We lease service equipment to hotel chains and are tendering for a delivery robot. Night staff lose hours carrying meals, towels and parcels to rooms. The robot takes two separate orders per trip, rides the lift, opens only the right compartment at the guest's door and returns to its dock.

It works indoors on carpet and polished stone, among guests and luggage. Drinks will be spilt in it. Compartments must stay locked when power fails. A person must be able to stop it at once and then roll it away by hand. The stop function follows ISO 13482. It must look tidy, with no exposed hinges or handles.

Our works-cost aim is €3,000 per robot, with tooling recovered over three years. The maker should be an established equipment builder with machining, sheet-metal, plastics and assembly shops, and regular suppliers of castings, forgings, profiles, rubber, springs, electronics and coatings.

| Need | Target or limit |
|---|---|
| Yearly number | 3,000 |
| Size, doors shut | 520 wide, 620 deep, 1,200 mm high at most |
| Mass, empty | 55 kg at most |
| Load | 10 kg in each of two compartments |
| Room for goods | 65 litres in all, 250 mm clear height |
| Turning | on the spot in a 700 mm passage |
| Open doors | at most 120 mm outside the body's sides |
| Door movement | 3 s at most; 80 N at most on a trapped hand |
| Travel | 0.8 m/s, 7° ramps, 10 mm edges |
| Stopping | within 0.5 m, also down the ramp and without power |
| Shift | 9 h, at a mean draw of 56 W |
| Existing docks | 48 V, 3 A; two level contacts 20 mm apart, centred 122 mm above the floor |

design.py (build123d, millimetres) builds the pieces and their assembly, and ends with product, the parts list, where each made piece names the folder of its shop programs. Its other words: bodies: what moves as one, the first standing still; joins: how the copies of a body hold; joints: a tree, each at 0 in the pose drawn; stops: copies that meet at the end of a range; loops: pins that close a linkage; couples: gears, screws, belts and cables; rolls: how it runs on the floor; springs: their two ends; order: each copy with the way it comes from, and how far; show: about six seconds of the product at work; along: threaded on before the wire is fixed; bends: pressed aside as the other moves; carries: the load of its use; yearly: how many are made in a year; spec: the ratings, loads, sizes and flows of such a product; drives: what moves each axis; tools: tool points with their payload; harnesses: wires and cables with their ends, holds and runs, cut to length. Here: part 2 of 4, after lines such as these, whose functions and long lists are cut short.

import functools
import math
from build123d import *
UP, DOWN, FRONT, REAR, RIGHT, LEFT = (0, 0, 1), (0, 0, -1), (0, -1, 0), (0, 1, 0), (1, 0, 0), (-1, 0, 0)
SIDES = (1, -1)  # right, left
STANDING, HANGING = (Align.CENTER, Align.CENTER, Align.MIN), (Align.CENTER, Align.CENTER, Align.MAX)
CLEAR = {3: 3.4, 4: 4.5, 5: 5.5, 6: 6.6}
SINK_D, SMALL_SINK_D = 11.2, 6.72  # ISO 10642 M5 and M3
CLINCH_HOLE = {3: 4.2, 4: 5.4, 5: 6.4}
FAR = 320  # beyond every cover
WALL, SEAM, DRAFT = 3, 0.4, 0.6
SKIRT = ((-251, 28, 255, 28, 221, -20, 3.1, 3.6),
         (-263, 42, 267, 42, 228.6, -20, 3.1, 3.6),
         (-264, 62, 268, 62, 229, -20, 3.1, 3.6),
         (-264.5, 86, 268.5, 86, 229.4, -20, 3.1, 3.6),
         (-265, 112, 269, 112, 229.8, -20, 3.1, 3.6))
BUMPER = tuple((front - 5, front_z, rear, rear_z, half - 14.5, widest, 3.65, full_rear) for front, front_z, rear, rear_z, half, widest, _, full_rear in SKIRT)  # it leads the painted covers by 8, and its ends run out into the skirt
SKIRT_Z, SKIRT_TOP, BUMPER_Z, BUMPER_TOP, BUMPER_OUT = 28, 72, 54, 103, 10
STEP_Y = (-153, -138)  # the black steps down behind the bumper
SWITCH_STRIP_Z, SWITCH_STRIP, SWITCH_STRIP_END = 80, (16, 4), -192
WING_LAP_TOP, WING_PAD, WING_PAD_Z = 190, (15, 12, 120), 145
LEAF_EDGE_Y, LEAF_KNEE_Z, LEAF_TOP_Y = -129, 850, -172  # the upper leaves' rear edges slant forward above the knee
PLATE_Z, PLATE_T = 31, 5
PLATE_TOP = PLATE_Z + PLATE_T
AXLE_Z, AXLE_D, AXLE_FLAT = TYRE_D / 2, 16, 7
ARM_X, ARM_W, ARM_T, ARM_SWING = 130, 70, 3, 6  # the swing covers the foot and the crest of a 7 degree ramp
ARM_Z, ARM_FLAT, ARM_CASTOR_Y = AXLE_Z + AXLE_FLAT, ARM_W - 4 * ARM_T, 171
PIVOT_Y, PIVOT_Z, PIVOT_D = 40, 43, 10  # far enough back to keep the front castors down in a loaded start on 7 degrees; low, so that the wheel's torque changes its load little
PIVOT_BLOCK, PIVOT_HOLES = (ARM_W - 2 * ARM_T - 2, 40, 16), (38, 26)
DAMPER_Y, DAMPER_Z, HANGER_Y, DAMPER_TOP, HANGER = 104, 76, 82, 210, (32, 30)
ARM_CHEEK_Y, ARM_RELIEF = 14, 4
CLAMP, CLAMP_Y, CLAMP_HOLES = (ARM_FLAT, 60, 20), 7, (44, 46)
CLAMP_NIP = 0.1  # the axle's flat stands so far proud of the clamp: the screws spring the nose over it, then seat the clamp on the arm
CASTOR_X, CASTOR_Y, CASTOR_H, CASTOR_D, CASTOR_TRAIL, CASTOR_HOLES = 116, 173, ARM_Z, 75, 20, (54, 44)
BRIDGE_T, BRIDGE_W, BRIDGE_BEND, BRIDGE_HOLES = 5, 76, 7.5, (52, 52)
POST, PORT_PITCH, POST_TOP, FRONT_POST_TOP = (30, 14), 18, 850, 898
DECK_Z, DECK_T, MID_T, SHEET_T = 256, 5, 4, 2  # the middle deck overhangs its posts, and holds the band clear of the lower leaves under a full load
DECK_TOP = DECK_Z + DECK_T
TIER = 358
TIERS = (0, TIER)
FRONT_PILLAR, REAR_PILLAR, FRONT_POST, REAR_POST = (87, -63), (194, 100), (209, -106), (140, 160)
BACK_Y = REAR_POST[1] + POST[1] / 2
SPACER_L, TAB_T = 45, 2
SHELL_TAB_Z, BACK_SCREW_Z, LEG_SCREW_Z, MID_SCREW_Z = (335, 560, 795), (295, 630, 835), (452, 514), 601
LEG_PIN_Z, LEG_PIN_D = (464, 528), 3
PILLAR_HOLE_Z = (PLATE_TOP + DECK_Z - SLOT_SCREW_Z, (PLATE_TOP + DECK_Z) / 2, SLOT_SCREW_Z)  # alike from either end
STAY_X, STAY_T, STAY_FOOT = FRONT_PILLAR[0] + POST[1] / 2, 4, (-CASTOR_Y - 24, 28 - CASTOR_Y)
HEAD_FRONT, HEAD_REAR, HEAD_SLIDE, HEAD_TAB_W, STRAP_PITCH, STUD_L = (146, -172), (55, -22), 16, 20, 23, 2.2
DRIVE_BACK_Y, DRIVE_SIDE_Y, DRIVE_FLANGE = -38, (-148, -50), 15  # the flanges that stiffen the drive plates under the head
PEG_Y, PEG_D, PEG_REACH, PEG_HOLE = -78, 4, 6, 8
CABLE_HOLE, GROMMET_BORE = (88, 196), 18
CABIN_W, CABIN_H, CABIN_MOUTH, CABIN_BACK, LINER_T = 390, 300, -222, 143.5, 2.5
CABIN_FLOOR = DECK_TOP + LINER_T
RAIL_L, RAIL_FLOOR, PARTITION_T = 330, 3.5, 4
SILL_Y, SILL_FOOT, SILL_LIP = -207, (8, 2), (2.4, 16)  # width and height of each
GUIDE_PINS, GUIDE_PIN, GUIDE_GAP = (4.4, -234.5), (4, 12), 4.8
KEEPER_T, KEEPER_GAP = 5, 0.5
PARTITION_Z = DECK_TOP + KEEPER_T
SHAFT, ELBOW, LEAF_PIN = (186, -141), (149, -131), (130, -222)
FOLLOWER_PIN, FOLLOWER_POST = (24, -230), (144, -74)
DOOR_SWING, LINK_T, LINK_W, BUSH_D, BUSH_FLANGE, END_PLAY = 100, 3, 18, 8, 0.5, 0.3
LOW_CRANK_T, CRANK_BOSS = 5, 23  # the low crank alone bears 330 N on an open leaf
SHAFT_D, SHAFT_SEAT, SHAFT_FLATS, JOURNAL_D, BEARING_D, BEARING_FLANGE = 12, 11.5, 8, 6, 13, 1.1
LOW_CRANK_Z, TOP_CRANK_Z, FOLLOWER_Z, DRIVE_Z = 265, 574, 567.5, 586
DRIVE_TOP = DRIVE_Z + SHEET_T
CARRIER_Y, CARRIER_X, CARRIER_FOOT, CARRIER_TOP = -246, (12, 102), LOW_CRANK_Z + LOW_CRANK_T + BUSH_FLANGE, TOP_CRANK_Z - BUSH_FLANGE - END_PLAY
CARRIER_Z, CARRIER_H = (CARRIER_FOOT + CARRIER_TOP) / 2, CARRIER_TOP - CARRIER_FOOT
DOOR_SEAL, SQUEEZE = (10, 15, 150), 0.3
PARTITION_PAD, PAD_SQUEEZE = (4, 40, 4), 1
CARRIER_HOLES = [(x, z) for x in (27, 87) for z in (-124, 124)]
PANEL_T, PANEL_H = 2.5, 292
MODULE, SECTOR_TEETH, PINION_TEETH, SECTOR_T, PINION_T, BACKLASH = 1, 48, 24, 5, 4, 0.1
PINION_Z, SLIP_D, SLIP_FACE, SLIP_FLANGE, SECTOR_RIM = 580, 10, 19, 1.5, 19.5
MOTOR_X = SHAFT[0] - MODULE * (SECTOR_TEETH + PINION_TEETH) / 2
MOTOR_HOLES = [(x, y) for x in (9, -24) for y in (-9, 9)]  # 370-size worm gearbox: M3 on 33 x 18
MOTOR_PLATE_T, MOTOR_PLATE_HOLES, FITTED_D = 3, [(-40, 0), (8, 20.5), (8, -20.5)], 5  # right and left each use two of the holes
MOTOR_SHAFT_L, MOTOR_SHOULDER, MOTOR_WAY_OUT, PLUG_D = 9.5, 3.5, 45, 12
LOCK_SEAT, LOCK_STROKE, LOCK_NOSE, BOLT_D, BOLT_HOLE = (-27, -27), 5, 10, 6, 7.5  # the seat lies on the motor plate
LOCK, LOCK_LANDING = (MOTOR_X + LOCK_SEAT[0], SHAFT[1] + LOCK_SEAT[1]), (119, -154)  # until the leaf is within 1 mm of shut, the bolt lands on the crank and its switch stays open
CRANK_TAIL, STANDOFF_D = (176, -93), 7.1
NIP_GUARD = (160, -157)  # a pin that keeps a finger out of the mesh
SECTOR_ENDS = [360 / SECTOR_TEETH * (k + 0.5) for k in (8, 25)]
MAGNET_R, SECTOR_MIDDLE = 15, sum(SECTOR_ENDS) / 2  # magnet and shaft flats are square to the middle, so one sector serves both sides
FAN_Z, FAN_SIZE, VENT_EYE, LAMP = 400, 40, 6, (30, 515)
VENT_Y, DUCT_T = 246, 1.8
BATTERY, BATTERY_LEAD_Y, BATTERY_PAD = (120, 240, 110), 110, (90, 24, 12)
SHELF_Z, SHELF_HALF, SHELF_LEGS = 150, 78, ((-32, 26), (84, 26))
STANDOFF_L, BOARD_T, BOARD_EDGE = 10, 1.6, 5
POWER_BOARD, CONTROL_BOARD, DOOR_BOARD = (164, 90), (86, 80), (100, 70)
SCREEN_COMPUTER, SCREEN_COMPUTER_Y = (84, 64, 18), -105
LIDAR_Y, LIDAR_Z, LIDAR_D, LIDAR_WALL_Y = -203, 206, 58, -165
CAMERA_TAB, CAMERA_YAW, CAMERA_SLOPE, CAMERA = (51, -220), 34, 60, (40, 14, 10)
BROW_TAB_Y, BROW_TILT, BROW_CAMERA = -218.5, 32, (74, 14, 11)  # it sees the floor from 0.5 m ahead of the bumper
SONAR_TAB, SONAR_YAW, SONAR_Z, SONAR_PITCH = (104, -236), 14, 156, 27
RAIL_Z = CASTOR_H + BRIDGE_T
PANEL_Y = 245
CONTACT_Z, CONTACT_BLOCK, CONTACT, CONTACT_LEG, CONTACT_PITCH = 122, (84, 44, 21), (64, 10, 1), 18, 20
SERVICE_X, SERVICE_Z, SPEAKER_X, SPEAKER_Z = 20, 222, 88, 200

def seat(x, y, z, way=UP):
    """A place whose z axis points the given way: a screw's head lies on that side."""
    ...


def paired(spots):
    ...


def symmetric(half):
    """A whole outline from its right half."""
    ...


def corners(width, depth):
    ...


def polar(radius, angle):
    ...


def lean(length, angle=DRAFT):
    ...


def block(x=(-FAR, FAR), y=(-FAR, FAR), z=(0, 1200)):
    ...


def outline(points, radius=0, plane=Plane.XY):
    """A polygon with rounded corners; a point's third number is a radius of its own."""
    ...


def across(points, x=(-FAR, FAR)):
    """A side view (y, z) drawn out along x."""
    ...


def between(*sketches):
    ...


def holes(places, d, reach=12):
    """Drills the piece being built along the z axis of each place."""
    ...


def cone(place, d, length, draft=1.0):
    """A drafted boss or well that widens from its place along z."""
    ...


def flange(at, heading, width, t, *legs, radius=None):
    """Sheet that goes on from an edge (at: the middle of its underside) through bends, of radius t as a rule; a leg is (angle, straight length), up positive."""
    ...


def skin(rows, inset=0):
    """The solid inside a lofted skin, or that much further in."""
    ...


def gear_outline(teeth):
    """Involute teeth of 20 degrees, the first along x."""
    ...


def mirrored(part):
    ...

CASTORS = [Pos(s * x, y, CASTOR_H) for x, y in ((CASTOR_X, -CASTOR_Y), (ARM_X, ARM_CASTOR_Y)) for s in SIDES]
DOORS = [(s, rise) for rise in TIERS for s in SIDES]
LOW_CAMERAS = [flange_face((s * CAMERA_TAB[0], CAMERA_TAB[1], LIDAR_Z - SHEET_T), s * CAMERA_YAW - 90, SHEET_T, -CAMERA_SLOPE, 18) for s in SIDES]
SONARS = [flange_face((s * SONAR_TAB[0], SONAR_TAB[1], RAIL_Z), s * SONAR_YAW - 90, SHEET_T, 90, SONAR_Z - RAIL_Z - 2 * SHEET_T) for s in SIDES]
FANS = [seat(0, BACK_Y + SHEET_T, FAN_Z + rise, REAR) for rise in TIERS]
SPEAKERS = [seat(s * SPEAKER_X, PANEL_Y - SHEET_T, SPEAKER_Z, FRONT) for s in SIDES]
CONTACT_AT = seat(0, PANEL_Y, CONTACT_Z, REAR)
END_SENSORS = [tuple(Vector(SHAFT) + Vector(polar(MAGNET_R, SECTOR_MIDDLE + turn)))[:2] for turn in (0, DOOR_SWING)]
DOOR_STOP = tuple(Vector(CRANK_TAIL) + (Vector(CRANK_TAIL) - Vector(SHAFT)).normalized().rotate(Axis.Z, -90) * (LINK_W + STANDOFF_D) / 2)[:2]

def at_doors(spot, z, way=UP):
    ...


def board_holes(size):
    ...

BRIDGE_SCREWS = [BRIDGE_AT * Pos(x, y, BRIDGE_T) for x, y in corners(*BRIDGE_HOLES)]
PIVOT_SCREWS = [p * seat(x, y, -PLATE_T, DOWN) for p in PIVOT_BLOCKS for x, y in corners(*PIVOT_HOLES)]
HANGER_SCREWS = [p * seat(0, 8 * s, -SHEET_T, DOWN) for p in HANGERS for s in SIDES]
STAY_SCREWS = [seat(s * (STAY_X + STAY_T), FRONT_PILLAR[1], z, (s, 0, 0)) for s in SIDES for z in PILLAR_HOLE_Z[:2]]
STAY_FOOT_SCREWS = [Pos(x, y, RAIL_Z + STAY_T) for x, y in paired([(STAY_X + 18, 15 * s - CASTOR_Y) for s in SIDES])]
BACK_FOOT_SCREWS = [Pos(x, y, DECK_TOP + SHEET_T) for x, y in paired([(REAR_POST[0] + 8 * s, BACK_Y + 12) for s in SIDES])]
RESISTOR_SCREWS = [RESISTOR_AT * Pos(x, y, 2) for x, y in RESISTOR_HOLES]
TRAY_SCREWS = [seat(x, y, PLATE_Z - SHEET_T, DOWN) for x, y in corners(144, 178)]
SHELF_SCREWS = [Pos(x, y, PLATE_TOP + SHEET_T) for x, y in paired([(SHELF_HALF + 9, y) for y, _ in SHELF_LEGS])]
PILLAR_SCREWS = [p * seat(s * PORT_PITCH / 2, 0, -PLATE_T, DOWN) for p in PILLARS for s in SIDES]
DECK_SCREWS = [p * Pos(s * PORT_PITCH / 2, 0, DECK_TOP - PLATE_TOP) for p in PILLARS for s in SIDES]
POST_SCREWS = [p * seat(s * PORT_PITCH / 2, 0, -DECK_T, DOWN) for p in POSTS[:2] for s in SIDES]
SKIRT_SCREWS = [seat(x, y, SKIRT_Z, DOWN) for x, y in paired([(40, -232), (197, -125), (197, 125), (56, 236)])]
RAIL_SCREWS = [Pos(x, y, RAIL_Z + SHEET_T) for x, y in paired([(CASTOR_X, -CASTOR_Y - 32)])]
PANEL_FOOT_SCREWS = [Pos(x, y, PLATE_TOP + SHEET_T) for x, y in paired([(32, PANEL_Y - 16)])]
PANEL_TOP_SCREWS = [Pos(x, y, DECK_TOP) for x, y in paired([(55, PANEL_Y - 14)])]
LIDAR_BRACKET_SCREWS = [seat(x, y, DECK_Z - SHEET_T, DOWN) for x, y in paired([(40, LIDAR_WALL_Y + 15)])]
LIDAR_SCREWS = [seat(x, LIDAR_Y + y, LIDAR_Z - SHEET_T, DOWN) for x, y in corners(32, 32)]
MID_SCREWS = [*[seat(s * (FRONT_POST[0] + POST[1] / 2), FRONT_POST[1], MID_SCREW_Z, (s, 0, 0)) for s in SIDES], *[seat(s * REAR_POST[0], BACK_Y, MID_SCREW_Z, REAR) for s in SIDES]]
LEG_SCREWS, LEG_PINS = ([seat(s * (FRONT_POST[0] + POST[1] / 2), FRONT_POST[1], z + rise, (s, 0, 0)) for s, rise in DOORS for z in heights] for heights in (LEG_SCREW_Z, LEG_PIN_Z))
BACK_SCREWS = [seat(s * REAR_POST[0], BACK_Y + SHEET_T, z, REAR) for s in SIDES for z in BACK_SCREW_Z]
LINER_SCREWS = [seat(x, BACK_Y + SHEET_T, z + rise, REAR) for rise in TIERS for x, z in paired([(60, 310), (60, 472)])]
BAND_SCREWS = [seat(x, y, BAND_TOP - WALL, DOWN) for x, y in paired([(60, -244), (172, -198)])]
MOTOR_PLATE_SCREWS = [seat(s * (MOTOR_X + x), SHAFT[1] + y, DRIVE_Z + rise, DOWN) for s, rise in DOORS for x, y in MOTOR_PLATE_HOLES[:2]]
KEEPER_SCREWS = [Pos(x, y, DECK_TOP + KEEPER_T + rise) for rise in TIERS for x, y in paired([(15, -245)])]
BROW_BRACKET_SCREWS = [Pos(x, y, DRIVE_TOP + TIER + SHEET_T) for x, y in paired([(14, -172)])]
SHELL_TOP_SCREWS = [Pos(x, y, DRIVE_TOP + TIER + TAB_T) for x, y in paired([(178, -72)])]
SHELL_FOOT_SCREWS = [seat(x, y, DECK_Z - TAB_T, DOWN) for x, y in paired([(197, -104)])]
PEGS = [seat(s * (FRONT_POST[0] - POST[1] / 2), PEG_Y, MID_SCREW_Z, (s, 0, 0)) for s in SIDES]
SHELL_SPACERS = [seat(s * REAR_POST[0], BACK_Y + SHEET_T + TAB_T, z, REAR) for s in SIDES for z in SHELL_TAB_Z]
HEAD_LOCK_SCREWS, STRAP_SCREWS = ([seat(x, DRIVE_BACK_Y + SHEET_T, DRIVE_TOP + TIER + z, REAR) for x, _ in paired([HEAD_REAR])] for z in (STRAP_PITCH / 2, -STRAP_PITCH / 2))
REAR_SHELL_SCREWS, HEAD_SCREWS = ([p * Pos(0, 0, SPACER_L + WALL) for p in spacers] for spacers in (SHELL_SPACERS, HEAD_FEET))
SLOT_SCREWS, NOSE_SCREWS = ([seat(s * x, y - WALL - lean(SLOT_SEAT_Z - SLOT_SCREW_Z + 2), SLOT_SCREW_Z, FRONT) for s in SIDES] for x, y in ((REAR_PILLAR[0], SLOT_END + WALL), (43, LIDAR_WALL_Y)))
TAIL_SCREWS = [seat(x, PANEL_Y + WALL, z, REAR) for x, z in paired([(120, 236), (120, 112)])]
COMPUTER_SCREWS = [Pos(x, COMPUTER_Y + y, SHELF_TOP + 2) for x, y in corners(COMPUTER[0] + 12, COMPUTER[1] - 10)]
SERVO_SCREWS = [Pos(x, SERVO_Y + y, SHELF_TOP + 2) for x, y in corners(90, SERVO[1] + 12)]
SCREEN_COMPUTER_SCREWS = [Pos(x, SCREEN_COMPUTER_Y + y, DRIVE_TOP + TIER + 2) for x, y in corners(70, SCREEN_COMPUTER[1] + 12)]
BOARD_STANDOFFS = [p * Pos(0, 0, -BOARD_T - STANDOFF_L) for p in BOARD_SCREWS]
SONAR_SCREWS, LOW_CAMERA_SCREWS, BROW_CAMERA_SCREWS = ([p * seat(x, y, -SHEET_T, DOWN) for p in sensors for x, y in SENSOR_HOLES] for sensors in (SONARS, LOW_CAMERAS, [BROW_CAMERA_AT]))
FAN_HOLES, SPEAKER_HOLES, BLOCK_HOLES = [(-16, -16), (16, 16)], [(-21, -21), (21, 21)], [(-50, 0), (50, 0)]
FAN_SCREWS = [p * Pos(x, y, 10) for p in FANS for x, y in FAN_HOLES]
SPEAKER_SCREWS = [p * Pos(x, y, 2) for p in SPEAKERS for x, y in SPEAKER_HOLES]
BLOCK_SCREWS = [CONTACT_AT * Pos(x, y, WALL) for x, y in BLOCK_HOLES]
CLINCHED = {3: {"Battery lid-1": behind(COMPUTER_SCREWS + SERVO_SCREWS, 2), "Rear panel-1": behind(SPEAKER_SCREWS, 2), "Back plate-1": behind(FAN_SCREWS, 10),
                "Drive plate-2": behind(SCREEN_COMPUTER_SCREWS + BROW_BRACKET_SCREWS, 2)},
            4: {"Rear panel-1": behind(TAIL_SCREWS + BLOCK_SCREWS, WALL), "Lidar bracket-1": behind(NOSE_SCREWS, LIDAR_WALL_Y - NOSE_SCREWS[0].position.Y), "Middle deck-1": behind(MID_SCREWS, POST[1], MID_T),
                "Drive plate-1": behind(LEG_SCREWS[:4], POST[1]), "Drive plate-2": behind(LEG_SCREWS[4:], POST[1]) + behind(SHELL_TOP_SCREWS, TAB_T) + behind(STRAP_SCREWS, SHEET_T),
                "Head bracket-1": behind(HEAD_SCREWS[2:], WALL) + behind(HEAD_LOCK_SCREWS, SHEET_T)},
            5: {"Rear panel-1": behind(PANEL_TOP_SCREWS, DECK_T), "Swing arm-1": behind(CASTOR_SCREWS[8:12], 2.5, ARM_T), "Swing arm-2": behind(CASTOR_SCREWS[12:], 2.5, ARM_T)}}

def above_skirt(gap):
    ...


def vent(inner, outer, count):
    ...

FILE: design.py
def make_camera_window():
    with BuildPart() as part:
        with BuildSketch():
            SlotOverall(42, 13)
        extrude(amount=1)
    return part.part


def skirt_moulding():
    with BuildPart() as tabs:
        with BuildSketch(Plane.XY.offset(SKIRT_Z)):
            for x, y, _ in (p.position for p in SKIRT_SCREWS):
                sideways = abs(x) > abs(y)
                with Locations((x + math.copysign(20, x) * sideways, y + math.copysign(20, y) * (not sideways))):
                    SlotCenterToCenter(40, 20, rotation=0 if sideways else 90)
        extrude(amount=PLATE_Z - SKIRT_Z)
        add(skin(SKIRT, WALL - 1), mode=Mode.INTERSECT)
    with BuildPart() as part:
        add(skin(SKIRT))
        add(above_skirt(0), mode=Mode.SUBTRACT)
        add(skin(SKIRT, WALL), mode=Mode.SUBTRACT)
        add(tabs.part)
        holes(SKIRT_SCREWS, 5, 4)
    return part.part


def make_skirt():
    with BuildPart() as part:
        add(skirt_moulding())
        holes([seat(0, -263, SWITCH_STRIP_Z, FRONT)], 9)
    return part.part


def bumper_form(inset):
    end = SWITCH_STRIP_END + WALL - inset if inset else STEP_Y[0] - 5
    with BuildPart() as form:
        add(skin(BUMPER, inset - BUMPER_OUT) & block(z=(BUMPER_Z + inset, BUMPER_TOP - inset)))
        if not inset:
            fillet([e for e in form.edges() if e.is_closed], 3)
        add(across([(-FAR, 0), (end + 10, 0), (end + 10, SKIRT_TOP + 10), (end - 3, BUMPER_TOP + 5), (-FAR, BUMPER_TOP + 5)]), mode=Mode.INTERSECT)
    return form.part


def make_bumper():
    with BuildPart() as part:
        add(bumper_form(0))
        add(skin(SKIRT, -0.1), mode=Mode.SUBTRACT)
        add(bumper_form(WALL), mode=Mode.SUBTRACT)  # room for the switch strip
        ridge = skin(BUMPER, WALL - 1 - BUMPER_OUT) & block(y=(-FAR, SWITCH_STRIP_END), z=(SWITCH_STRIP_Z - WALL / 2, SWITCH_STRIP_Z + WALL / 2))
        add(ridge - skin(SKIRT, -SWITCH_STRIP[1]))  # it lies on the strip, trips it in the first millimetre and then folds
    return part.part


# ======== Running gear

def make_base_plate():
    with BuildPart() as part:
        with BuildSketch(Plane.XY.offset(PLATE_Z)):
            add(outline(symmetric([(68, -243), (68, -190), (150, -190), (203, -140, 20), (213, -86), (159, -86), (159, 86), (213, 86), (207, 140, 20), (150, 190), (80, 190), (68, 246)]), 5))
            with Locations(*[(p.position.X, p.position.Y) for p in CASTORS]):
                Circle(CASTOR_TRAIL + CASTOR_D / 2 + 4.5, mode=Mode.SUBTRACT)
            RectangleRounded(BATTERY[0] + 7, BATTERY[1] + 7, 5, mode=Mode.SUBTRACT)  # the battery drops out on its tray
            with Locations((-BATTERY[0] / 2 - 5, BATTERY_LEAD_Y)):
                RectangleRounded(28, 14, 5, mode=Mode.SUBTRACT)
            with Locations(*paired([(ARM_X - (ARM_W - ARM_T) / 2, PIVOT_Y)])):  # for the swing arms' inner cheeks
                SlotOverall(30, 7, rotation=90, mode=Mode.SUBTRACT)
        extrude(amount=PLATE_T)
        holes(BRIDGE_SCREWS, 5)
        holes(RESISTOR_SCREWS, 3)
        holes(SHELL_FOOT_SCREWS, 12, DECK_Z)  # the driver's way to the side shells' feet
        holes(TRAY_SCREWS + SHELF_SCREWS + SKIRT_SCREWS + PANEL_FOOT_SCREWS, 4)
        holes(PILLAR_SCREWS + PIVOT_SCREWS, CLEAR[5])
    return part.part


def make_castor_bridge():
    half, rise = CASTOR_X - 76.5, CASTOR_H - PLATE_TOP
    with BuildPart() as part:
        Box(2 * half, BRIDGE_W, BRIDGE_T, align=STANDING)
        for s in SIDES:
            add(flange((s * half, 0, 0), 90 - 90 * s, BRIDGE_W, BRIDGE_T, (90, rise - BRIDGE_T - 2 * BRIDGE_BEND), (-90, 92), radius=BRIDGE_BEND))
        fillet([e for e in part.edges().filter_by(Axis.Z) if abs(e.center().X) > CASTOR_X], 8)
        holes([Pos(x, y) for x, y in corners(*BRIDGE_HOLES)], CLEAR[5])
        holes([Pos(s * CASTOR_X + x, y, rise) for s in SIDES for x, y in corners(*CASTOR_HOLES)], 5)
        for screws, d in ((RAIL_SCREWS, 4), (STAY_FOOT_SCREWS, 5)):  # either way round
            holes([Pos(p.position.X, s * (p.position.Y + CASTOR_Y), rise) for p in screws for s in SIDES], d)
    return part.part


@functools.cache
def make_right_stay():
    """It takes the front castor's load straight to the pillar, past the base plate's neck."""
    (front, rear), (low, high, _), y, root = STAY_FOOT, PILLAR_HOLE_Z, FRONT_PILLAR[1], RAIL_Z + 3 * STAY_T
    with BuildPart() as part:
        extrude(outline([(STAY_X + 2 * STAY_T, front, 0), (STAY_X + 28, front), (STAY_X + 28, rear), (STAY_X + 2 * STAY_T, rear, 0)], 5, Plane.XY.offset(RAIL_Z)), amount=STAY_T)
        add(flange((STAY_X + 2 * STAY_T, (front + rear) / 2, RAIL_Z), 180, rear - front, STAY_T, (90, STAY_T)))
        web = [(front, root, 0), (rear + 16, root, 4), (y - 11, low - 10), (y + 12, low - 10), (y + 12, high + 10), (y - 11, high + 10), (front, root + 12)]
        extrude(outline(web, 6, Plane.YZ.offset(STAY_X)), amount=STAY_T)
        holes(STAY_SCREWS[:2], CLEAR[4])
        holes(STAY_FOOT_SCREWS[:2], CLEAR[5])
    return part.part


def make_left_stay():
    return mirrored(make_right_stay())


def make_swing_arm():
    """A channel, open below: the axle is clamped under its nose and the castor screwed under its tail."""
    nose, front, tail, lip = CLAMP_Y - CLAMP[1] / 2, ARM_CHEEK_Y, ARM_CASTOR_Y + CASTOR_HOLES[0] / 2 + 8, ARM_Z - 13
    with BuildPart() as part:
        with BuildSketch(Plane.XY.offset(ARM_Z)):
            add(outline(symmetric([(ARM_FLAT / 2, nose, 5), (ARM_FLAT / 2, tail)])))
            with Locations((0, DAMPER_Y - 24)):
                RectangleRounded(36, 80, 12, mode=Mode.SUBTRACT)
            with Locations(*paired([(ARM_FLAT / 2, front - ARM_RELIEF)])):  # bend reliefs where the cheeks begin
                Circle(ARM_RELIEF, mode=Mode.SUBTRACT)
        extrude(amount=ARM_T)
        for s in SIDES:
            add(flange((s * ARM_FLAT / 2, (front + tail) / 2, ARM_Z), 90 - 90 * s, tail - front, ARM_T, (-90, ARM_Z - ARM_T - lip)))
        with BuildSketch(Plane.YZ.offset(-ARM_W / 2), Plane.YZ.offset(ARM_W / 2 - ARM_T)):
            add(outline([(front, lip), (PIVOT_Y - 11, PIVOT_Z - 12, 10), (PIVOT_Y + 7, PIVOT_Z - 12, 10), (PIVOT_Y + 28, 58, 20), (DAMPER_Y + 6, 63, 15), (DAMPER_Y + 32, lip)]))
        extrude(amount=ARM_T)
        holes([Pos(x, CLAMP_Y + y, ARM_Z) for x, y in corners(*CLAMP_HOLES)], CLEAR[6])
        holes([Pos(x, ARM_CASTOR_Y + y, ARM_Z) for y, x in corners(*CASTOR_HOLES)], CLINCH_HOLE[5])
        holes([seat(0, PIVOT_Y, PIVOT_Z, RIGHT)], PIVOT_D + 2, ARM_W)
        holes([seat(0, DAMPER_Y, DAMPER_Z, RIGHT)], 6.2, ARM_W)
    return part.part


def make_pivot_block():
    with BuildPart() as part:
        Box(*PIVOT_BLOCK, align=STANDING)
        holes([seat(0, 0, PIVOT_Z - PLATE_TOP, RIGHT)], PIVOT_D, ARM_W)
        holes([Pos(x, y) for x, y in corners(*PIVOT_HOLES)], 5, PIVOT_BLOCK[2])
    return part.part


def make_damper_hanger():
    """Its origin lies on the main deck's underside."""
    width, depth = HANGER
    with BuildPart() as part:
        Box(width - 4 * SHEET_T, depth, SHEET_T, align=HANGING)
        for s in SIDES:
            add(flange((s * (width / 2 - 2 * SHEET_T), 0, -SHEET_T), 90 - 90 * s, depth, SHEET_T, (-90, DECK_Z - DAMPER_TOP + 6)))
        fillet(part.edges().filter_by(Axis.X).group_by(Axis.Z)[0], 12)
        holes([Pos(0, p.position.Y - HANGER_Y) for p in HANGER_SCREWS[:2]], CLEAR[4])
        holes([seat(0, 0, DAMPER_TOP - DECK_Z, RIGHT)], 6.2, width)
    return part.part


PIN_GRIP, PIN_GROOVE, PIN_END, PIN_HEAD = ARM_W + 0.4, (8, 1.1), 3, (15, 2)


def make_pivot_pin():
    with BuildPart() as part:
        Cylinder(PIVOT_D / 2 - 0.05, PIN_GRIP + PIN_GROOVE[1] + PIN_END, align=HANGING)
        chamfer(part.edges().sort_by(Axis.Z)[0], 0.8)
        Cylinder(PIN_HEAD[0] / 2, PIN_HEAD[1], align=STANDING)
        with BuildSketch(Plane.XY.offset(-PIN_GRIP)):  # DIN 6799 size 8
            Circle(PIVOT_D)
            Circle(PIN_GROOVE[0] / 2, mode=Mode.SUBTRACT)
        extrude(amount=-PIN_GROOVE[1], mode=Mode.SUBTRACT)
    return part.part


def make_axle_clamp():
    """Its origin lies on the axle, whose flat it draws up against the swing arm. Its heel reaches back between the cheeks and carries the wheel's torque past the flat nose."""
    with BuildPart() as part:
        with Locations((0, CLAMP_Y, AXLE_FLAT - CLAMP_NIP)):
            Box(*CLAMP, align=HANGING)
        with BuildSketch(Plane.YZ):
            with Locations((0, 10)):
                SlotCenterToCenter(20, AXLE_D, rotation=90)
        extrude(amount=CLAMP[0], both=True, mode=Mode.SUBTRACT)
        holes([Pos(x, CLAMP_Y + y) for x, y in corners(*CLAMP_HOLES)], 6, CLAMP[2])
    return part.part


# ======== Frame

def post_section():
    with BuildSketch() as section:
        RectangleRounded(*POST, 1.5)
        RectangleRounded(8, 5, 1, mode=Mode.SUBTRACT)
        with GridLocations(PORT_PITCH + 1, POST[1], 2, 2):
            RectangleRounded(6, 5, 1.5, mode=Mode.SUBTRACT)
        with GridLocations(PORT_PITCH, 0, 2, 1):
            Circle(2.1, mode=Mode.SUBTRACT)  # screw ports at the core size of M5
    return section.sketch


def post(length, tapped_ends, clear=(), tapped=(), pinned=()):
    with BuildPart() as part:
        extrude(post_section(), amount=length)
        for z in tapped_ends:
            holes([Pos(s * PORT_PITCH / 2, 0, z) for s in SIDES], 5, 15)
        for heights, d in ((clear, CLEAR[4]), (tapped, 4), (pinned, LEG_PIN_D)):
            for z in heights:
                holes([seat(0, 0, z, REAR)], d)
    return part.part


def make_pillar():
    return post(DECK_Z - PLATE_TOP, (0, DECK_Z - PLATE_TOP), tapped=[z - PLATE_TOP for z in PILLAR_HOLE_Z])


def make_front_post():
    return post(FRONT_POST_TOP - DECK_TOP, [0], clear=[z - DECK_TOP for z in (MID_SCREW_Z, *[z + rise for z in LEG_SCREW_Z for rise in TIERS])],
                pinned=[z + rise - DECK_TOP for z in LEG_PIN_Z for rise in TIERS])


def make_rear_post():
    return post(POST_TOP - DECK_TOP, [], clear=[MID_SCREW_Z - DECK_TOP], tapped=[z - DECK_TOP for z in SHELL_TAB_Z + BACK_SCREW_Z])


DECK_FRONT = [(112, -257, 200), (196, -186, 100)]


def make_main_deck():
    """It is closed over the base's electrics, as their drip cover."""
    with BuildPart() as part:
        with BuildSketch(Plane.XY.offset(DECK_Z)):
            add(outline(symmetric([*DECK_FRONT, (211, -127, 3), (217, -119, 3), (217, 112, 60), (172, 210, 60), (85, 254, 60)])))
            with Locations(*paired([CABLE_HOLE])):
                Circle(20, mode=Mode.SUBTRACT)
        extrude(amount=DECK_T)
        holes(BACK_FOOT_SCREWS, 5)
        holes(KEEPER_SCREWS[:2], 3)
        holes(LIDAR_BRACKET_SCREWS + HANGER_SCREWS + SHELL_FOOT_SCREWS, 4)
        holes(at_doors(SHAFT, DECK_TOP)[:2], BEARING_D)
        with Locations(*DECK_SCREWS, *PANEL_TOP_SCREWS, *POST_SCREWS):
            CounterSinkHole(CLEAR[5] / 2, SINK_D / 2, counter_sink_angle=90)
    return part.part


def make_middle_deck():
    z, side, rear = DECK_TOP + TIER - MID_T, FRONT_POST[0] - POST[1] / 2 - 2 * MID_T, REAR_POST[1] - POST[1] / 2 - 2 * MID_T
    with BuildPart() as part:
        with BuildSketch(Plane.XY.offset(z)):
            add(outline(symmetric([*DECK_FRONT, (206, -129, 3), (side, -129, 0), (side, 90, 0), (158, rear, 0)])))
            with Locations(*paired([(86, -30)])):
                RectangleRounded(125, 270, 40, mode=Mode.SUBTRACT)
        extrude(amount=MID_T)
        for s in SIDES:
            add(flange((s * side, -19, z), 90 - 90 * s, 204, MID_T, (-90, 20)))
        add(flange((0, rear, z), 90, 308, MID_T, (-90, 20)))
        holes(CLINCHED[4]["Middle deck-1"], CLINCH_HOLE[4])
        holes(BAND_SCREWS + KEEPER_SCREWS[2:], 3, 15)
        holes(PEGS, PEG_HOLE)
        holes(at_doors(SHAFT, DECK_TOP)[2:], BEARING_D)
    return part.part


def make_back_plate():
    """Its two feet hold the rear posts down on the main deck."""
    edge, heel, (outer, inner) = BACK_SCREW_Z[0] - 14, DECK_TOP + 2 * SHEET_T, (REAR_POST[0] + s * POST[0] / 2 for s in SIDES)
    with BuildPart() as part:
        with BuildSketch(Plane.XZ.offset(-BACK_Y)):
            add(outline(symmetric([(inner - 10, edge), (inner, heel + 4, 2), (inner, heel, 0), (outer, heel, 0), (outer, POST_TOP), (70, POST_TOP), (58, POST_TOP + 7)]), 6))
            with Locations((0, 568)):
                RectangleRounded(160, 140, 15, mode=Mode.SUBTRACT)
        extrude(amount=-SHEET_T)
        for s in SIDES:
            add([Plane.XZ.offset(-BACK_Y - SHEET_T) * p for p in flange((s * REAR_POST[0], heel, 0), -90, POST[0], SHEET_T, (-90, 16))])
        holes(BACK_FOOT_SCREWS, CLEAR[5])
        holes(BACK_SCREWS + SHELL_SPACERS + LINER_SCREWS, CLEAR[4])
        holes(MID_SCREWS[2:], 11)
        holes(BOARD_STANDOFFS[10:], CLINCH_HOLE[3])
        holes(FANS, 35)
        holes(FAN_SCREWS, CLINCH_HOLE[3], 15)
    return part.part


def make_battery_tray():
    width, length, z = BATTERY[0] - 3, BATTERY[1] - 3, PLATE_Z - SHEET_T
    with BuildPart() as part:
        extrude(outline(symmetric([(83, -length / 2), (83, -80), (width / 2, -80, 3), (width / 2, 80, 3), (83, 80), (83, length / 2)]), 5, Plane.XY.offset(z)), amount=SHEET_T)
        for s in SIDES:
            add(flange((0, s * length / 2, z), 90 * s, 100, SHEET_T, (90, 22)))
            add(flange((s * width / 2, 0, z), 90 - 90 * s, 140, SHEET_T, (90, 22)))
        holes(TRAY_SCREWS, CLEAR[4])
    return part.part


def make_battery_lid():
    """It holds the battery down and carries the base's electronics."""
    edge = SHELF_HALF - 2 * SHEET_T
    with BuildPart() as part:
        extrude(outline(symmetric([(edge, -112), (edge, 124), (134, 124), (134, 218)]), 5, Plane.XY.offset(SHELF_Z)), amount=SHEET_T)
        for s in SIDES:
            for y, width in SHELF_LEGS:
                add(flange((s * edge, y, SHELF_Z), 90 - 90 * s, width, SHEET_T, (-90, SHELF_Z - PLATE_TOP - 3 * SHEET_T), (90, 13)))
        holes(SHELF_SCREWS, CLEAR[5])
        holes(COMPUTER_SCREWS + SERVO_SCREWS, CLINCH_HOLE[3])
        holes(BOARD_STANDOFFS[:10], CLINCH_HOLE[3])
    return part.part


def make_lidar_bracket():
    z, rear, tab = LIDAR_Z - SHEET_T, LIDAR_WALL_Y - SHEET_T, 40
    ends = [tuple(Vector(CAMERA_TAB) + Vector(polar(s * tab / 2, CAMERA_YAW)))[:2] for s in (-1, 1)]
    with BuildPart() as part:
        extrude(outline(symmetric([*ends, (54, -190), (54, rear)]), plane=Plane.XY.offset(z)), amount=SHEET_T)
        add(flange((0, rear, z), 90, 108, SHEET_T, (90, DECK_Z - LIDAR_Z - 3 * SHEET_T), (-90, 19)))
        for s in SIDES:
            add(flange((s * CAMERA_TAB[0], CAMERA_TAB[1], z), s * CAMERA_YAW - 90, tab, SHEET_T, (-CAMERA_SLOPE, 27)))
        with BuildSketch(*[Plane(p) for p in LOW_CAMERAS]):
            RectangleRounded(16, 10, 2)
        extrude(amount=-SHEET_T, mode=Mode.SUBTRACT)
        holes([Pos(0, LIDAR_Y, z)], 20)
        holes(LIDAR_SCREWS + LOW_CAMERA_SCREWS, CLEAR[3], 3)
        holes(LIDAR_BRACKET_SCREWS, CLEAR[4])
        holes(NOSE_SCREWS, CLINCH_HOLE[4])
    return part.part


def make_sensor_rail():
    """Its two noses back the skirt behind the bumper."""
    tab = 44
    ends = [tuple(Vector(SONAR_TAB) + Vector(polar(s * tab / 2, SONAR_YAW)))[:2] for s in (-1, 1)]
    with BuildPart() as part:
        extrude(outline(symmetric([(24, -228, 4), (30, -260.5, 3), (60, -259.3, 3), (68, -232, 3), *ends, (160, -222, 4), (186, -194, 4), (174, -183, 4), (156, -CASTOR_Y - 26, 6)]), plane=Plane.XY.offset(RAIL_Z)), amount=SHEET_T)
        for s in SIDES:
            add(flange((s * SONAR_TAB[0], SONAR_TAB[1], RAIL_Z), s * SONAR_YAW - 90, tab, SHEET_T, (90, SONAR_Z + 7 - RAIL_Z)))
        with BuildSketch(*[Plane(p) for p in SONARS]):
            RectangleRounded(15, 9, 2)
        extrude(amount=-SHEET_T, mode=Mode.SUBTRACT)
        holes(SONAR_SCREWS, CLEAR[3])
        holes(RAIL_SCREWS, CLEAR[4])
    return part.part


def make_rear_panel():
    low, high = PLATE_TOP + 2 * SHEET_T, DECK_Z - 2 * SHEET_T
    with BuildPart() as part:
        extrude(outline(symmetric([(45, low, 0), (45, 98), (130, 98), (130, high - 5), (70, high - 5, 2), (70, high, 0)]), 6, Plane.XZ.offset(-PANEL_Y)), amount=SHEET_T)
        for z, heading, width in ((low, -90, 90), (high, 90, 140)):
            add([Plane.XZ.offset(-PANEL_Y) * s for s in flange((0, z, 0), heading, width, SHEET_T, (90, 19))])
        with BuildSketch(Plane(CONTACT_AT)):
            RectangleRounded(CONTACT_BLOCK[0] - 5, CONTACT_BLOCK[1] - 5, 4)
        extrude(amount=-SHEET_T, mode=Mode.SUBTRACT)
        holes([seat(x, PANEL_Y, z, REAR) for x, z in paired([(SERVICE_X, SERVICE_Z)])], 19.2)
        holes(SPEAKERS, 44)
        holes(PANEL_FOOT_SCREWS, CLEAR[5])
        holes(PANEL_TOP_SCREWS, CLINCH_HOLE[5])
        holes(TAIL_SCREWS + BLOCK_SCREWS, CLINCH_HOLE[4])
        holes(SPEAKER_SCREWS, CLINCH_HOLE[3])
    return part.part


def block_form(inset):
    width, height, depth = CONTACT_BLOCK
    with BuildPart() as form:
        with BuildSketch():
            RectangleRounded(width - 2 * inset, height - 2 * inset, 6 - inset)
        extrude(amount=depth - inset, taper=1)
    return form.part


def make_contact_block():
    length, width, t = CONTACT
    with BuildPart() as part:
        with BuildSketch():
            SlotCenterToCenter(2 * BLOCK_HOLES[1][0], 14)
        extrude(amount=WALL)
        add(block_form(0))
        add(block_form(2.5), mode=Mode.SUBTRACT)
        with Locations(*corners(length - t, CONTACT_PITCH)):
            Box(t + 0.2, width + 0.1, 60, mode=Mode.SUBTRACT)
        with Locations(*[(x, y, CONTACT_BLOCK[2]) for x, y in corners(length - 3 * t, CONTACT_PITCH)]):
            Box(t, width + 0.1, 2 * t, mode=Mode.SUBTRACT)
        holes([Pos(x, y) for x, y in BLOCK_HOLES], CLEAR[4])
    return part.part


def make_charging_contact():
    length, width, t = CONTACT
    with BuildPart() as part:
        Box(length - 4 * t, width, t, align=STANDING)
        for s in SIDES:
            add(flange((s * (length / 2 - 2 * t), 0, 0), 90 - 90 * s, width, t, (-90, CONTACT_LEG - t)))
        chamfer(part.edges().filter_by(Axis.X).group_by(Axis.Z)[0], 1.5)
        edge, catch, root = width / 2, -2.7, 3 - CONTACT_LEG
        with BuildSketch(Plane.YZ.offset(length / 2 - t), Plane.YZ.offset(-length / 2)):  # barbs that catch behind the block's wall
            add(outline(symmetric([(edge, -6), (edge + 0.35, catch)])))
        extrude(amount=t)
        for s in SIDES:  # slits that leave each barb on a springy arm
            add(across([(s * (edge - y), z) for y, z in ((-t, catch + t), (2 * t, catch + t), (2 * t, root), (t, root), (t, catch), (-t, catch))]), mode=Mode.SUBTRACT)
    return part.part


# ======== Cabins and door gear

def ceiling(y):
    return CABIN_FLOOR + CABIN_H - lean(y - CABIN_MOUTH, 2 * DRAFT)


def liner_form(out):
    """The cabin's room grown by so much; its floor is level, so the ceiling takes the draft of both."""
    front, back = CABIN_MOUTH - 60, CABIN_BACK + out
    half = lambda y: CABIN_W / 2 + out - lean(y - LEAF_EDGE_Y)
    with BuildPart() as form:
        extrude(outline(symmetric([(half(front), front, 0), (half(back), back, 105 + out)]), plane=Plane.XY.offset(CABIN_FLOOR - out)), amount=CABIN_H + 20)
        split(bisect_by=Plane(Pos(0, 0, ceiling(0) + out) * Rot(-2 * DRAFT, 0, 0)), keep=Keep.BOTTOM)
        fillet([e for f in form.faces() if abs(f.normal_at().Z) > 0.9 for e in f.edges() if e.center().Y > front + 1], 25 + out)
    return form.part


def liner_mouth(back=0):
    """The plan of floor and ceiling, cut away at the corners for the cranks and shafts."""
    return outline(symmetric([(x, y + back, r) for x, y, r in ((114, CABIN_MOUTH, 20), (171, -140, 10), (174, -126, 3), (FAR, -126, 0), (FAR, FAR, 0))]))


def on_roof(x, y, rise):
    return Pos(x, y, ceiling(y) + LINER_T + rise) * Rot(-2 * DRAFT, 0, 0)

# Through these a driver reaches the door motors' screws from inside the cabin.
ROOF_PLUGS = [on_roof(s * (MOTOR_X + x), SHAFT[1] + y, rise) for s, rise in DOORS for x, y in MOTOR_PLATE_HOLES[:2]]


def partition_shoe():
    """Two ribs and a ledge in the cove of the back wall, which take the partition's heel."""
    def section(y, grow):
        inner, outer, top = GUIDE_GAP / 2 - grow, GUIDE_GAP / 2 + 1.5 + grow, CABIN_FLOOR + 24 + grow
        return outline(symmetric([(outer, DECK_TOP), (outer, top), (inner, top), (inner, PARTITION_Z + grow)]), plane=Plane.XZ.offset(-y))
    front, back = CABIN_BACK - 21, CABIN_BACK + 1
    slope = across([(front, DECK_TOP), (back, DECK_TOP), (back, CABIN_FLOOR + 36), (front, CABIN_FLOOR + 6)])
    return between(section(front, -lean(back - front)), section(back, 0)) & slope & liner_form(LINER_T / 2)


def liner_moulding():
    with BuildPart() as part:
        add(liner_form(LINER_T))
        add(liner_form(0), mode=Mode.SUBTRACT)
        extrude(liner_mouth(), amount=1000, mode=Mode.INTERSECT)
        for place in (p * seat(0, 0, -SHEET_T, DOWN) for p in LINER_SCREWS[:4]):
            add(cone(place, 7, BACK_Y - CABIN_BACK - 1, 1.2))
            add(cone(place, 2.9, BACK_Y - CABIN_BACK - LINER_T, -1.2), mode=Mode.SUBTRACT)
        add(partition_shoe())
        duct, reach = seat(0, BACK_Y - 0.5, FAN_Z, FRONT), BACK_Y - 0.5 - CABIN_BACK - LINER_T  # from the vent to the fan
        add(cone(duct, 58, reach + 1, 1.2))
        add(cone(duct, 55, reach, -1.2), mode=Mode.SUBTRACT)
        with BuildSketch(Plane.XZ.offset(1 - CABIN_BACK)):
            with Locations((0, FAN_Z)):
                add(vent(9, 21, 8))
            with Locations(LAMP):
                Circle(10)
        extrude(amount=-5, mode=Mode.SUBTRACT)
    return part.part


def make_liner():
    with BuildPart() as part:
        add(liner_moulding())
        holes(ROOF_PLUGS[:4], PLUG_D)
    return part.part


def make_sill():
    """A soft lip across the liner's mouth: it holds a spilt cup on a 7 degree slope, and folds under a tray."""
    plan = (liner_mouth().face() & outline([(-FAR, SILL_Y), (FAR, SILL_Y), (FAR, FAR), (-FAR, FAR)]).face()).face()
    behind_edge = lambda inset: Pos(0, 0, CABIN_FLOOR - 1) * Face(plan.outer_wire().offset_2d(-inset))
    (foot_w, foot_h), (lip_w, lip_h) = SILL_FOOT, SILL_LIP
    with BuildPart() as tray:
        extrude(behind_edge(0.5 + lip_w), amount=lip_h + 2, dir=UP, taper=-1)
        add(liner_form(-foot_h), mode=Mode.INTERSECT)
    with BuildPart() as part:
        extrude(behind_edge(0.5), amount=lip_h + 1, dir=UP, taper=1)
        add(liner_form(0), mode=Mode.INTERSECT)
        extrude(behind_edge(0.5 + foot_w), amount=lip_h + 2, dir=UP, taper=-1, mode=Mode.SUBTRACT)
        add(tray.part, mode=Mode.SUBTRACT)
    return part.part


RAIL_Y = CABIN_MOUTH + 7
RAILS = [Pos(0, RAIL_Y, ceiling(RAIL_Y) + rise) * Rot(-2 * DRAFT, 180, 0) for rise in TIERS]
RAIL_SECTION = symmetric([(7, 0), (7, 2), (4.4, 2), (4.4, 13), (2.4, 13), (2.4, RAIL_FLOOR)])


def make_partition_rail():
    with BuildPart() as part:
        extrude(outline(RAIL_SECTION, 0.4, Plane.XZ), amount=RAIL_L, dir=REAR)
    return part.part


def make_partition():
    """It stands on the keeper and in the liner's shoe, so that the floor is flat when it is out."""
    front, back, gap = CARRIER_Y + 7, CABIN_BACK - 0.2, RAIL_FLOOR + PARTITION_PAD[2] - PAD_SQUEEZE
    with BuildPart() as part:
        with BuildSketch(Plane.YZ):
            notch = [(SILL_Y - 10, PARTITION_Z, 6), (SILL_Y - 3, CABIN_FLOOR + SILL_LIP[1] + 1, 3), (SILL_Y + 6, CABIN_FLOOR + SILL_LIP[1] + 1, 3), (SILL_Y + 22, PARTITION_Z, 10)]
            add(outline([(front, PARTITION_Z, 2), *notch, (back - 15, PARTITION_Z, 3), (back, CABIN_FLOOR + 25, 8), (back, ceiling(back) - gap, 27), (front, ceiling(front) - gap, 8)]))
            with Locations((front + 28, PARTITION_Z + CABIN_H / 2)):
                SlotOverall(80, 22, rotation=90, mode=Mode.SUBTRACT)
        extrude(amount=PARTITION_T / 2, both=True)
    return part.part


def duct_form(out):
    """Along z from the back plate; each section's width, corner radius and height."""
    length = VENT_Y - BACK_Y - SHEET_T + 0.3
    sections = ((FAN_SIZE - 0.3, 3, 0), (FAN_SIZE, 3, 11), (44, 6, length - 7), (54, 11, length))
    return between(*[Pos(0, 0, z) * outline(corners(width + 2 * out, width + 2 * out), radius + out) for width, radius, z in sections])


def make_fan_duct():
    """It is stretched over the fan, and its lip presses on the rear shell round the vent."""
    with BuildPart() as part:
        add(duct_form(DUCT_T))
        add(duct_form(0), mode=Mode.SUBTRACT)
        add(across([(5, -1), (11, -1), (10, 7, 1.5), (6, 7, 1.5)], (0, FAN_SIZE)), mode=Mode.SUBTRACT)  # for the fan's lead
    return part.part


def make_drive_plate():
    """Its side flanges taper into the legs that lie on the front posts."""
    edge, back, (front, rear), hem = FRONT_POST[0] - POST[1] / 2 - 2 * SHEET_T, DRIVE_BACK_Y - 2 * SHEET_T, DRIVE_SIDE_Y, DRIVE_Z - SHEET_T - DRIVE_FLANGE
    (ahead, astern), (low, high) = (FRONT_POST[1] - s * POST[0] / 2 for s in SIDES), (LEG_SCREW_Z[0], LEG_PIN_Z[1])
    below = lambda places: [Pos(0, 0, -TIER) * p for p in places]
    with BuildPart() as part:
        with BuildSketch(Plane.XY.offset(DRIVE_Z)):
            add(outline(symmetric([(162, -181), (edge, front, 0), (edge, rear, 0), (edge - 4, back, 0)]), 8))
            with Locations((0, SCREEN_COMPUTER_Y)):
                RectangleRounded(120, 56, 12, mode=Mode.SUBTRACT)
            for s in SIDES:  # each lock slides out forward, and so does each motor with its plate and pinion; the head's studs slide in
                shaft, stud = Vector(s * MOTOR_X, SHAFT[1]), Vector(s * HEAD_FRONT[0], HEAD_FRONT[1])
                SlotCenterPoint(shaft + Vector(polar(35, -90 - MOTOR_WAY_OUT * s)), shaft, SLIP_FACE + 2, mode=Mode.SUBTRACT)
                SlotCenterPoint(stud - (0, HEAD_SLIDE), stud + (0, 1), 6.2, mode=Mode.SUBTRACT)
                add(outline([(stud.X + x, stud.Y + y) for x, y in ((0, -3), (-6, -12), (6, -12))]), mode=Mode.SUBTRACT)
        extrude(amount=SHEET_T)
        add(flange((0, back, DRIVE_Z), 90, 2 * edge - 8, SHEET_T, (-90, DRIVE_FLANGE)))
        for s in SIDES:
            add(flange((s * edge, (front + rear) / 2, DRIVE_Z), 90 - 90 * s, rear - front, SHEET_T, (-90, DRIVE_FLANGE)))
        with BuildSketch(Plane.YZ.offset(edge + SHEET_T), Plane.YZ.offset(-edge - 2 * SHEET_T)):
            add(outline([(front, hem), (ahead, high, 10), (ahead, low - 10, 4), (astern, low - 10, 4), (astern, high, 10), (rear, hem)]))
        extrude(amount=SHEET_T)
        holes(at_doors(SHAFT, DRIVE_Z)[:2], BEARING_D)
        holes([p for spot in (FOLLOWER_POST, DOOR_STOP) for p in at_doors(spot, DRIVE_Z)[:2]], STANDOFF_D)
        holes(MOTOR_PLATE_SCREWS[:4:2], FITTED_D)  # on the gears' line of centres and reamed with the bearing seats, they fix the mesh
        holes(MOTOR_PLATE_SCREWS[1:4:2], CLEAR[FITTED_D])
        holes(at_doors(NIP_GUARD, DRIVE_Z)[:2], CLINCH_HOLE[3])
        holes([p for spot in END_SENSORS for p in at_doors(spot, DRIVE_Z)[:2]], 4)
        holes(LEG_SCREWS[:4] + below(SHELL_TOP_SCREWS), CLINCH_HOLE[4], 20)
        holes(LEG_PINS[:4], LEG_PIN_D, 20)
        holes(below(STRAP_SCREWS), CLINCH_HOLE[4])
        holes(below(SCREEN_COMPUTER_SCREWS + BROW_BRACKET_SCREWS), CLINCH_HOLE[3])
    return part.part


def make_head_bracket():
    """It comes with the head; its legs meet two straps on the drive plate's rear flange and are screwed from behind."""
    half, z = HEAD_REAR[0] + HEAD_TAB_W / 2, DRIVE_TOP + TIER + SPACER_L - SHEET_T
    edge, rear = DRIVE_BACK_Y + SHEET_T, HEAD_REAR[1] + 9
    with BuildPart() as part:
        extrude(outline(symmetric([(half, edge), (half, rear, 4)]), plane=Plane.XY.offset(z)), amount=SHEET_T)
        for s in SIDES:
            add(flange((s * HEAD_REAR[0], edge, z), -90, HEAD_TAB_W, SHEET_T, (-90, SPACER_L - 7)))
        holes(HEAD_SCREWS[2:] + HEAD_LOCK_SCREWS, CLINCH_HOLE[4])
    return part.part


def make_head_strap():
    with BuildPart() as part:
        with BuildSketch():
            RectangleRounded(HEAD_TAB_W, STRAP_PITCH + 14, 4)
            with GridLocations(0, STRAP_PITCH, 1, 2):
                Circle(CLEAR[4] / 2, mode=Mode.SUBTRACT)
        extrude(amount=SHEET_T)
    return part.part


def make_keeper():
    """The pin at the foot of each shut leaf lies behind one of its slanting edges, along which the pin leaves."""
    out = (Vector(FOLLOWER_PIN) - Vector(FOLLOWER_POST)).normalized()
    touch, along = Vector(FOLLOWER_PIN) + out * (5 + KEEPER_GAP), out.rotate(Axis.Z, 90)
    (a, b, _), (c, d, _) = touch - along * 9, touch + along * 20
    with BuildPart() as part:
        extrude(outline(symmetric([(a, b), (c, d, 8), (c, -254)]), 3, Plane.XY.offset(DECK_TOP)), amount=KEEPER_T)
        with Locations(*KEEPER_SCREWS[:2]):
            CounterSinkHole(CLEAR[3] / 2, SMALL_SINK_D / 2, counter_sink_angle=90)
        holes([Pos(x, y, DECK_TOP) for x, y in paired([GUIDE_PINS])], GUIDE_PIN[0])
    return part.part


def make_motor_plate():
    """The lock sits in the fork that faces forward, and slides out of it when its nut is slackened."""
    with BuildPart() as part:
        with BuildSketch():
            add(outline([(x, y) for y, x in symmetric([(25.5, 16), (25.5, 4), (24, -2), (24, -9), (39, -24), (17, -46)])], 3))
            for s in SIDES:
                lock = Vector(LOCK_SEAT[0], s * LOCK_SEAT[1])
                SlotCenterPoint(1.5 * lock, lock, LOCK_NOSE + 0.1, mode=Mode.SUBTRACT)
            Circle(5.1, mode=Mode.SUBTRACT)
            with Locations(*MOTOR_PLATE_HOLES):
                Circle(2, mode=Mode.SUBTRACT)
        extrude(amount=MOTOR_PLATE_T)
        with Locations(*[seat(x, y, 0, DOWN) for x, y in MOTOR_HOLES]):
            CounterSinkHole(CLEAR[3] / 2, SMALL_SINK_D / 2, counter_sink_angle=90)
    return part.part


def make_brow_bracket():
    z = DRIVE_TOP + TIER
    with BuildPart() as part:
        extrude(outline(symmetric([(22, BROW_TAB_Y, 0), (22, -164, 4)]), plane=Plane.XY.offset(z)), amount=SHEET_T)
        add(flange((0, BROW_TAB_Y, z), -90, 44, SHEET_T, (90 - BROW_TILT, 18)))
        holes(BROW_BRACKET_SCREWS + BROW_CAMERA_SCREWS, CLEAR[3], 3)
    return part.part


def two_flats(play):
    with BuildSketch() as sketch:
        Circle((SHAFT_SEAT + play) / 2)
        Rectangle(SHAFT_FLATS + play, SHAFT_D, mode=Mode.INTERSECT)
    return sketch.sketch


SHAFT_Z = DECK_Z + 0.5
CLIP_GROOVE = (7, 1)  # DIN 6799 size 7
# From the foot up: each diameter and the height at which it ends.
SHAFT_STEPS = [(d, z - SHAFT_Z) for d, z in (
    (JOURNAL_D, DECK_TOP + BEARING_FLANGE), (7.9, LOW_CRANK_Z), (SHAFT_SEAT, LOW_CRANK_Z + LOW_CRANK_T),
    (SHAFT_D, TOP_CRANK_Z), (SHAFT_SEAT, TOP_CRANK_Z + LINK_T + SECTOR_T), (CLIP_GROOVE[0], TOP_CRANK_Z + LINK_T + SECTOR_T + CLIP_GROOVE[1]),
    (7.9, DRIVE_Z - BEARING_FLANGE - 0.4), (JOURNAL_D, DRIVE_TOP + 2.5))]


def make_door_shaft():
    with BuildPart() as part:
        for (d, top), foot in zip(SHAFT_STEPS, [0] + [z for _, z in SHAFT_STEPS]):
            with BuildSketch(Plane.XY.offset(foot)):
                add(two_flats(0)) if d == SHAFT_SEAT else Circle(d / 2)
            extrude(amount=top - foot)
        ends = part.edges().sort_by(Axis.Z)
        chamfer([ends[0], ends[-1]], 0.5)
    return part.part


def from_shaft(*points):
    return [Vector(p) - Vector(SHAFT) for p in points]


def make_low_crank():
    """It carries the leaf. Flats clock it on the shaft, to which it is welded like the top crank; the beads are not drawn."""
    pin, = from_shaft(LEAF_PIN)
    side = pin.normalized().rotate(Axis.Z, math.degrees(math.acos((CRANK_BOSS - LINK_W) / 2 / pin.length)))
    other = 2 * pin.normalized() * side.dot(pin.normalized()) - side
    with BuildPart() as part:
        with BuildSketch():
            with BuildLine():
                for way in (side, other):
                    Line(way * CRANK_BOSS / 2, pin + way * LINK_W / 2)
                ThreePointArc(*[way * CRANK_BOSS / 2 for way in (side, -pin.normalized(), other)])
                ThreePointArc(*[pin + way * LINK_W / 2 for way in (side, pin.normalized(), other)])
            make_face()
            add(two_flats(0.06), rotation=SECTOR_MIDDLE, mode=Mode.SUBTRACT)
            with Locations(pin):
                Circle(BUSH_D / 2, mode=Mode.SUBTRACT)
        extrude(amount=LOW_CRANK_T)
    return part.part


def make_top_crank():
    """Its elbow passes the side shell's edge when the leaf is open. When the leaf is shut, its tail lies on the door stop and its ear takes the lock's bolt."""
    root, elbow, pin, tail, lock, landing = spots = from_shaft(SHAFT, ELBOW, LEAF_PIN, CRANK_TAIL, LOCK, LOCK_LANDING)
    with BuildPart() as part:
        with BuildSketch() as sketch:
            for a, b in ((root, elbow), (elbow, pin), (root, tail), ((elbow + pin) / 2, lock), (lock, landing), (landing, elbow)):
                SlotCenterPoint((a + b) / 2, b, LINK_W)
            add(outline([tuple(p)[:2] for p in (elbow, landing, lock, (elbow + pin) / 2)]))
            Circle(CRANK_BOSS / 2)
            fillet([v for v in sketch.vertices() if min((Vector(v) - p).length for p in spots) > LINK_W / 2 + 0.1 and abs(v.Y) > 0.01], 4)
            add(two_flats(0.06), rotation=SECTOR_MIDDLE, mode=Mode.SUBTRACT)
            for spot, d in ((pin, BUSH_D), (lock, BOLT_HOLE)):
                with Locations(spot):
                    Circle(d / 2, mode=Mode.SUBTRACT)
        extrude(amount=LINK_T)
    return part.part


def make_follower():
    pin = Vector(FOLLOWER_PIN) - Vector(FOLLOWER_POST)
    with BuildPart() as part:
        with BuildSketch():
            SlotCenterPoint(pin / 2, pin, LINK_W)
            with Locations((0, 0), pin):
                Circle(BUSH_D / 2, mode=Mode.SUBTRACT)
        extrude(amount=LINK_T)
    return part.part


def make_gear_sector():
    with BuildPart() as part:
        with BuildSketch() as sketch:
            add(gear_outline(SECTOR_TEETH))
            first, last = SECTOR_ENDS
            add(outline([(0, 0), *[polar(50, a) for a in (first, SECTOR_MIDDLE, last)]]), mode=Mode.INTERSECT)
            Circle(10.5)
            fillet([sketch.vertices().sort_by_distance((*polar(10.5, a), 0))[0] for a in (first, last)], 3)
            add(two_flats(0.06), rotation=SECTOR_MIDDLE, mode=Mode.SUBTRACT)
            with Locations(polar(MAGNET_R, SECTOR_MIDDLE)):
                Circle(2.55, mode=Mode.SUBTRACT)
        extrude(amount=PINION_Z + PINION_T - TOP_CRANK_Z - LINK_T)
        with Locations((0, 0, SECTOR_T)):
            recess = Cylinder(SECTOR_RIM, SECTOR_T, align=STANDING, mode=Mode.PRIVATE).solid()
        add(recess.fillet(0.6, recess.edges().sort_by(Axis.Z)[:1]), mode=Mode.SUBTRACT)
    return part.part


def d_section(play=0):
    """The gearmotor's 6 mm shaft, 5.5 over its flat."""
    with BuildSketch() as sketch:
        Circle(3 + play / 2)
        with Locations((-0.5, 0)):
            Rectangle(6 + play, 8, mode=Mode.INTERSECT)
    return sketch.sketch


def make_pinion():
    """It is gripped between the faces of the slip hub."""
    with BuildPart() as part:
        with BuildSketch():
            add(gear_outline(PINION_TEETH), rotation=180 / PINION_TEETH)
            Circle(SLIP_D / 2 + 0.03, mode=Mode.SUBTRACT)
        extrude(amount=PINION_T)
    return part.part


def make_leaf_carrier():
    """Alike above and below, so that it serves the left leaves turned over; the same goes for the inner panel."""
    (left, right), half, root = CARRIER_X, CARRIER_H / 2, CARRIER_Y + 2 * SHEET_T + 2
    face = Plane.XZ.offset(-CARRIER_Y - SHEET_T)
    with BuildPart() as part:
        with BuildSketch(face):
            with Locations(((left + right) / 2, 0)):
                Rectangle(right - left, CARRIER_H - 4 * SHEET_T)
                RectangleRounded(54, 180, 15, mode=Mode.SUBTRACT)
            with Locations(*CARRIER_HOLES):
                Circle(CLEAR[4] / 2, mode=Mode.SUBTRACT)
        extrude(amount=SHEET_T)
        for s in SIDES:
            add([face * p for p in flange(((left + right) / 2, s * (half - 2 * SHEET_T), 0), 90 * s, right - left, SHEET_T, (-90, 2))])
        with BuildSketch(Plane.XY.offset(-half), Plane.XY.offset(half - SHEET_T)):
            add(outline([(left, root), (right, root), (LEAF_PIN[0] + 8, LEAF_PIN[1] - 6, 6), (LEAF_PIN[0] + 8, LEAF_PIN[1] + 8, 6), (right, LEAF_PIN[1] + 13, 40), (left, FOLLOWER_PIN[1] + 7, 6)]))
            with Locations(LEAF_PIN, FOLLOWER_PIN):
                Circle(2, mode=Mode.SUBTRACT)
        extrude(amount=SHEET_T)
    return part.part


def panel_plan(inset):
    """The room on the cabin's side of the inner panel's hidden face, so much further in."""
    y, flat_to, radius = CARRIER_Y + SHEET_T + inset, 92, 115 - inset
    with BuildSketch() as plan:
        with Locations((flat_to, y + radius)):
            Circle(radius)
        add(outline([(-40, y), (flat_to, y), (flat_to, -60), (-40, -60)]))
    return plan.sketch


def panel_outline():
    """Its far edge beds in the door seal."""
    half, edge = PANEL_H / 2, FRONT_POST[1] - POST[0] / 2 - (1 - SQUEEZE) * DOOR_SEAL[1]
    return across([(-260, 1 - half), (-172, -half, 10), (edge, 76 - half, 10), (edge, half - 76, 10), (-172, half, 10), (-260, half - 1)], (3, FAR))


def make_inner_panel():
    with BuildPart() as part:
        extrude(panel_plan(0), amount=PANEL_H, both=True)
        extrude(panel_plan(PANEL_T), amount=PANEL_H, both=True, mode=Mode.SUBTRACT)
        add(panel_outline(), mode=Mode.INTERSECT)
        holes([seat(x, CARRIER_Y, z, REAR) for x, z in CARRIER_HOLES], CLEAR[4])
    return part.part


def make_door_seal():
    with BuildPart() as part:
        Box(*DOOR_SEAL, align=(Align.CENTER, Align.MAX, Align.CENTER))
    return part.part


def make_wing_pad():
    """On a rear pillar, it backs the rear base cover's wing."""
    with BuildPart() as part:
        Box(*WING_PAD, align=(Align.MIN, Align.CENTER, Align.CENTER))
    return part.part


def make_partition_pad():
    """It lies in the top rail and holds the partition by friction."""
    with BuildPart() as part:
        Box(*PARTITION_PAD, align=STANDING)
    return part.part


def make_battery_pad():
    with BuildPart() as part:
        Box(*BATTERY_PAD, align=HANGING)
    return part.part


# ======== Boards

def board(size):
    with BuildPart() as part:
        with BuildSketch():
            RectangleRounded(*size, 3)
            with Locations(*board_holes(size)):
                Circle(1.7, mode=Mode.SUBTRACT)
        extrude(amount=BOARD_T)
    return part.part


def make_power_board():
    return board(POWER_BOARD)


def make_motion_board():
    return board(CONTROL_BOARD)


def make_door_board():
    return board(DOOR_BOARD)


# ======== Bought parts

def turned(*steps, bore=0):
    """A round part along z: (diameter, from, to) for each step."""
    with BuildPart() as part:
        for d, a, b in steps:
            with Locations((0, 0, a)):
                Cylinder(d / 2, b - a, align=STANDING)
        if bore:
            Cylinder(bore / 2, 400, mode=Mode.SUBTRACT)
    return part.part


def along_x(part):
    return part.rotate(Axis.Y, 90)


def hexagon(flats, foot, top):
    with BuildPart() as part:
        with BuildSketch(Plane.XY.offset(foot)):
            RegularPolygon(flats / 2, 6, major_radius=False)
        extrude(amount=top - foot)
    return part.part
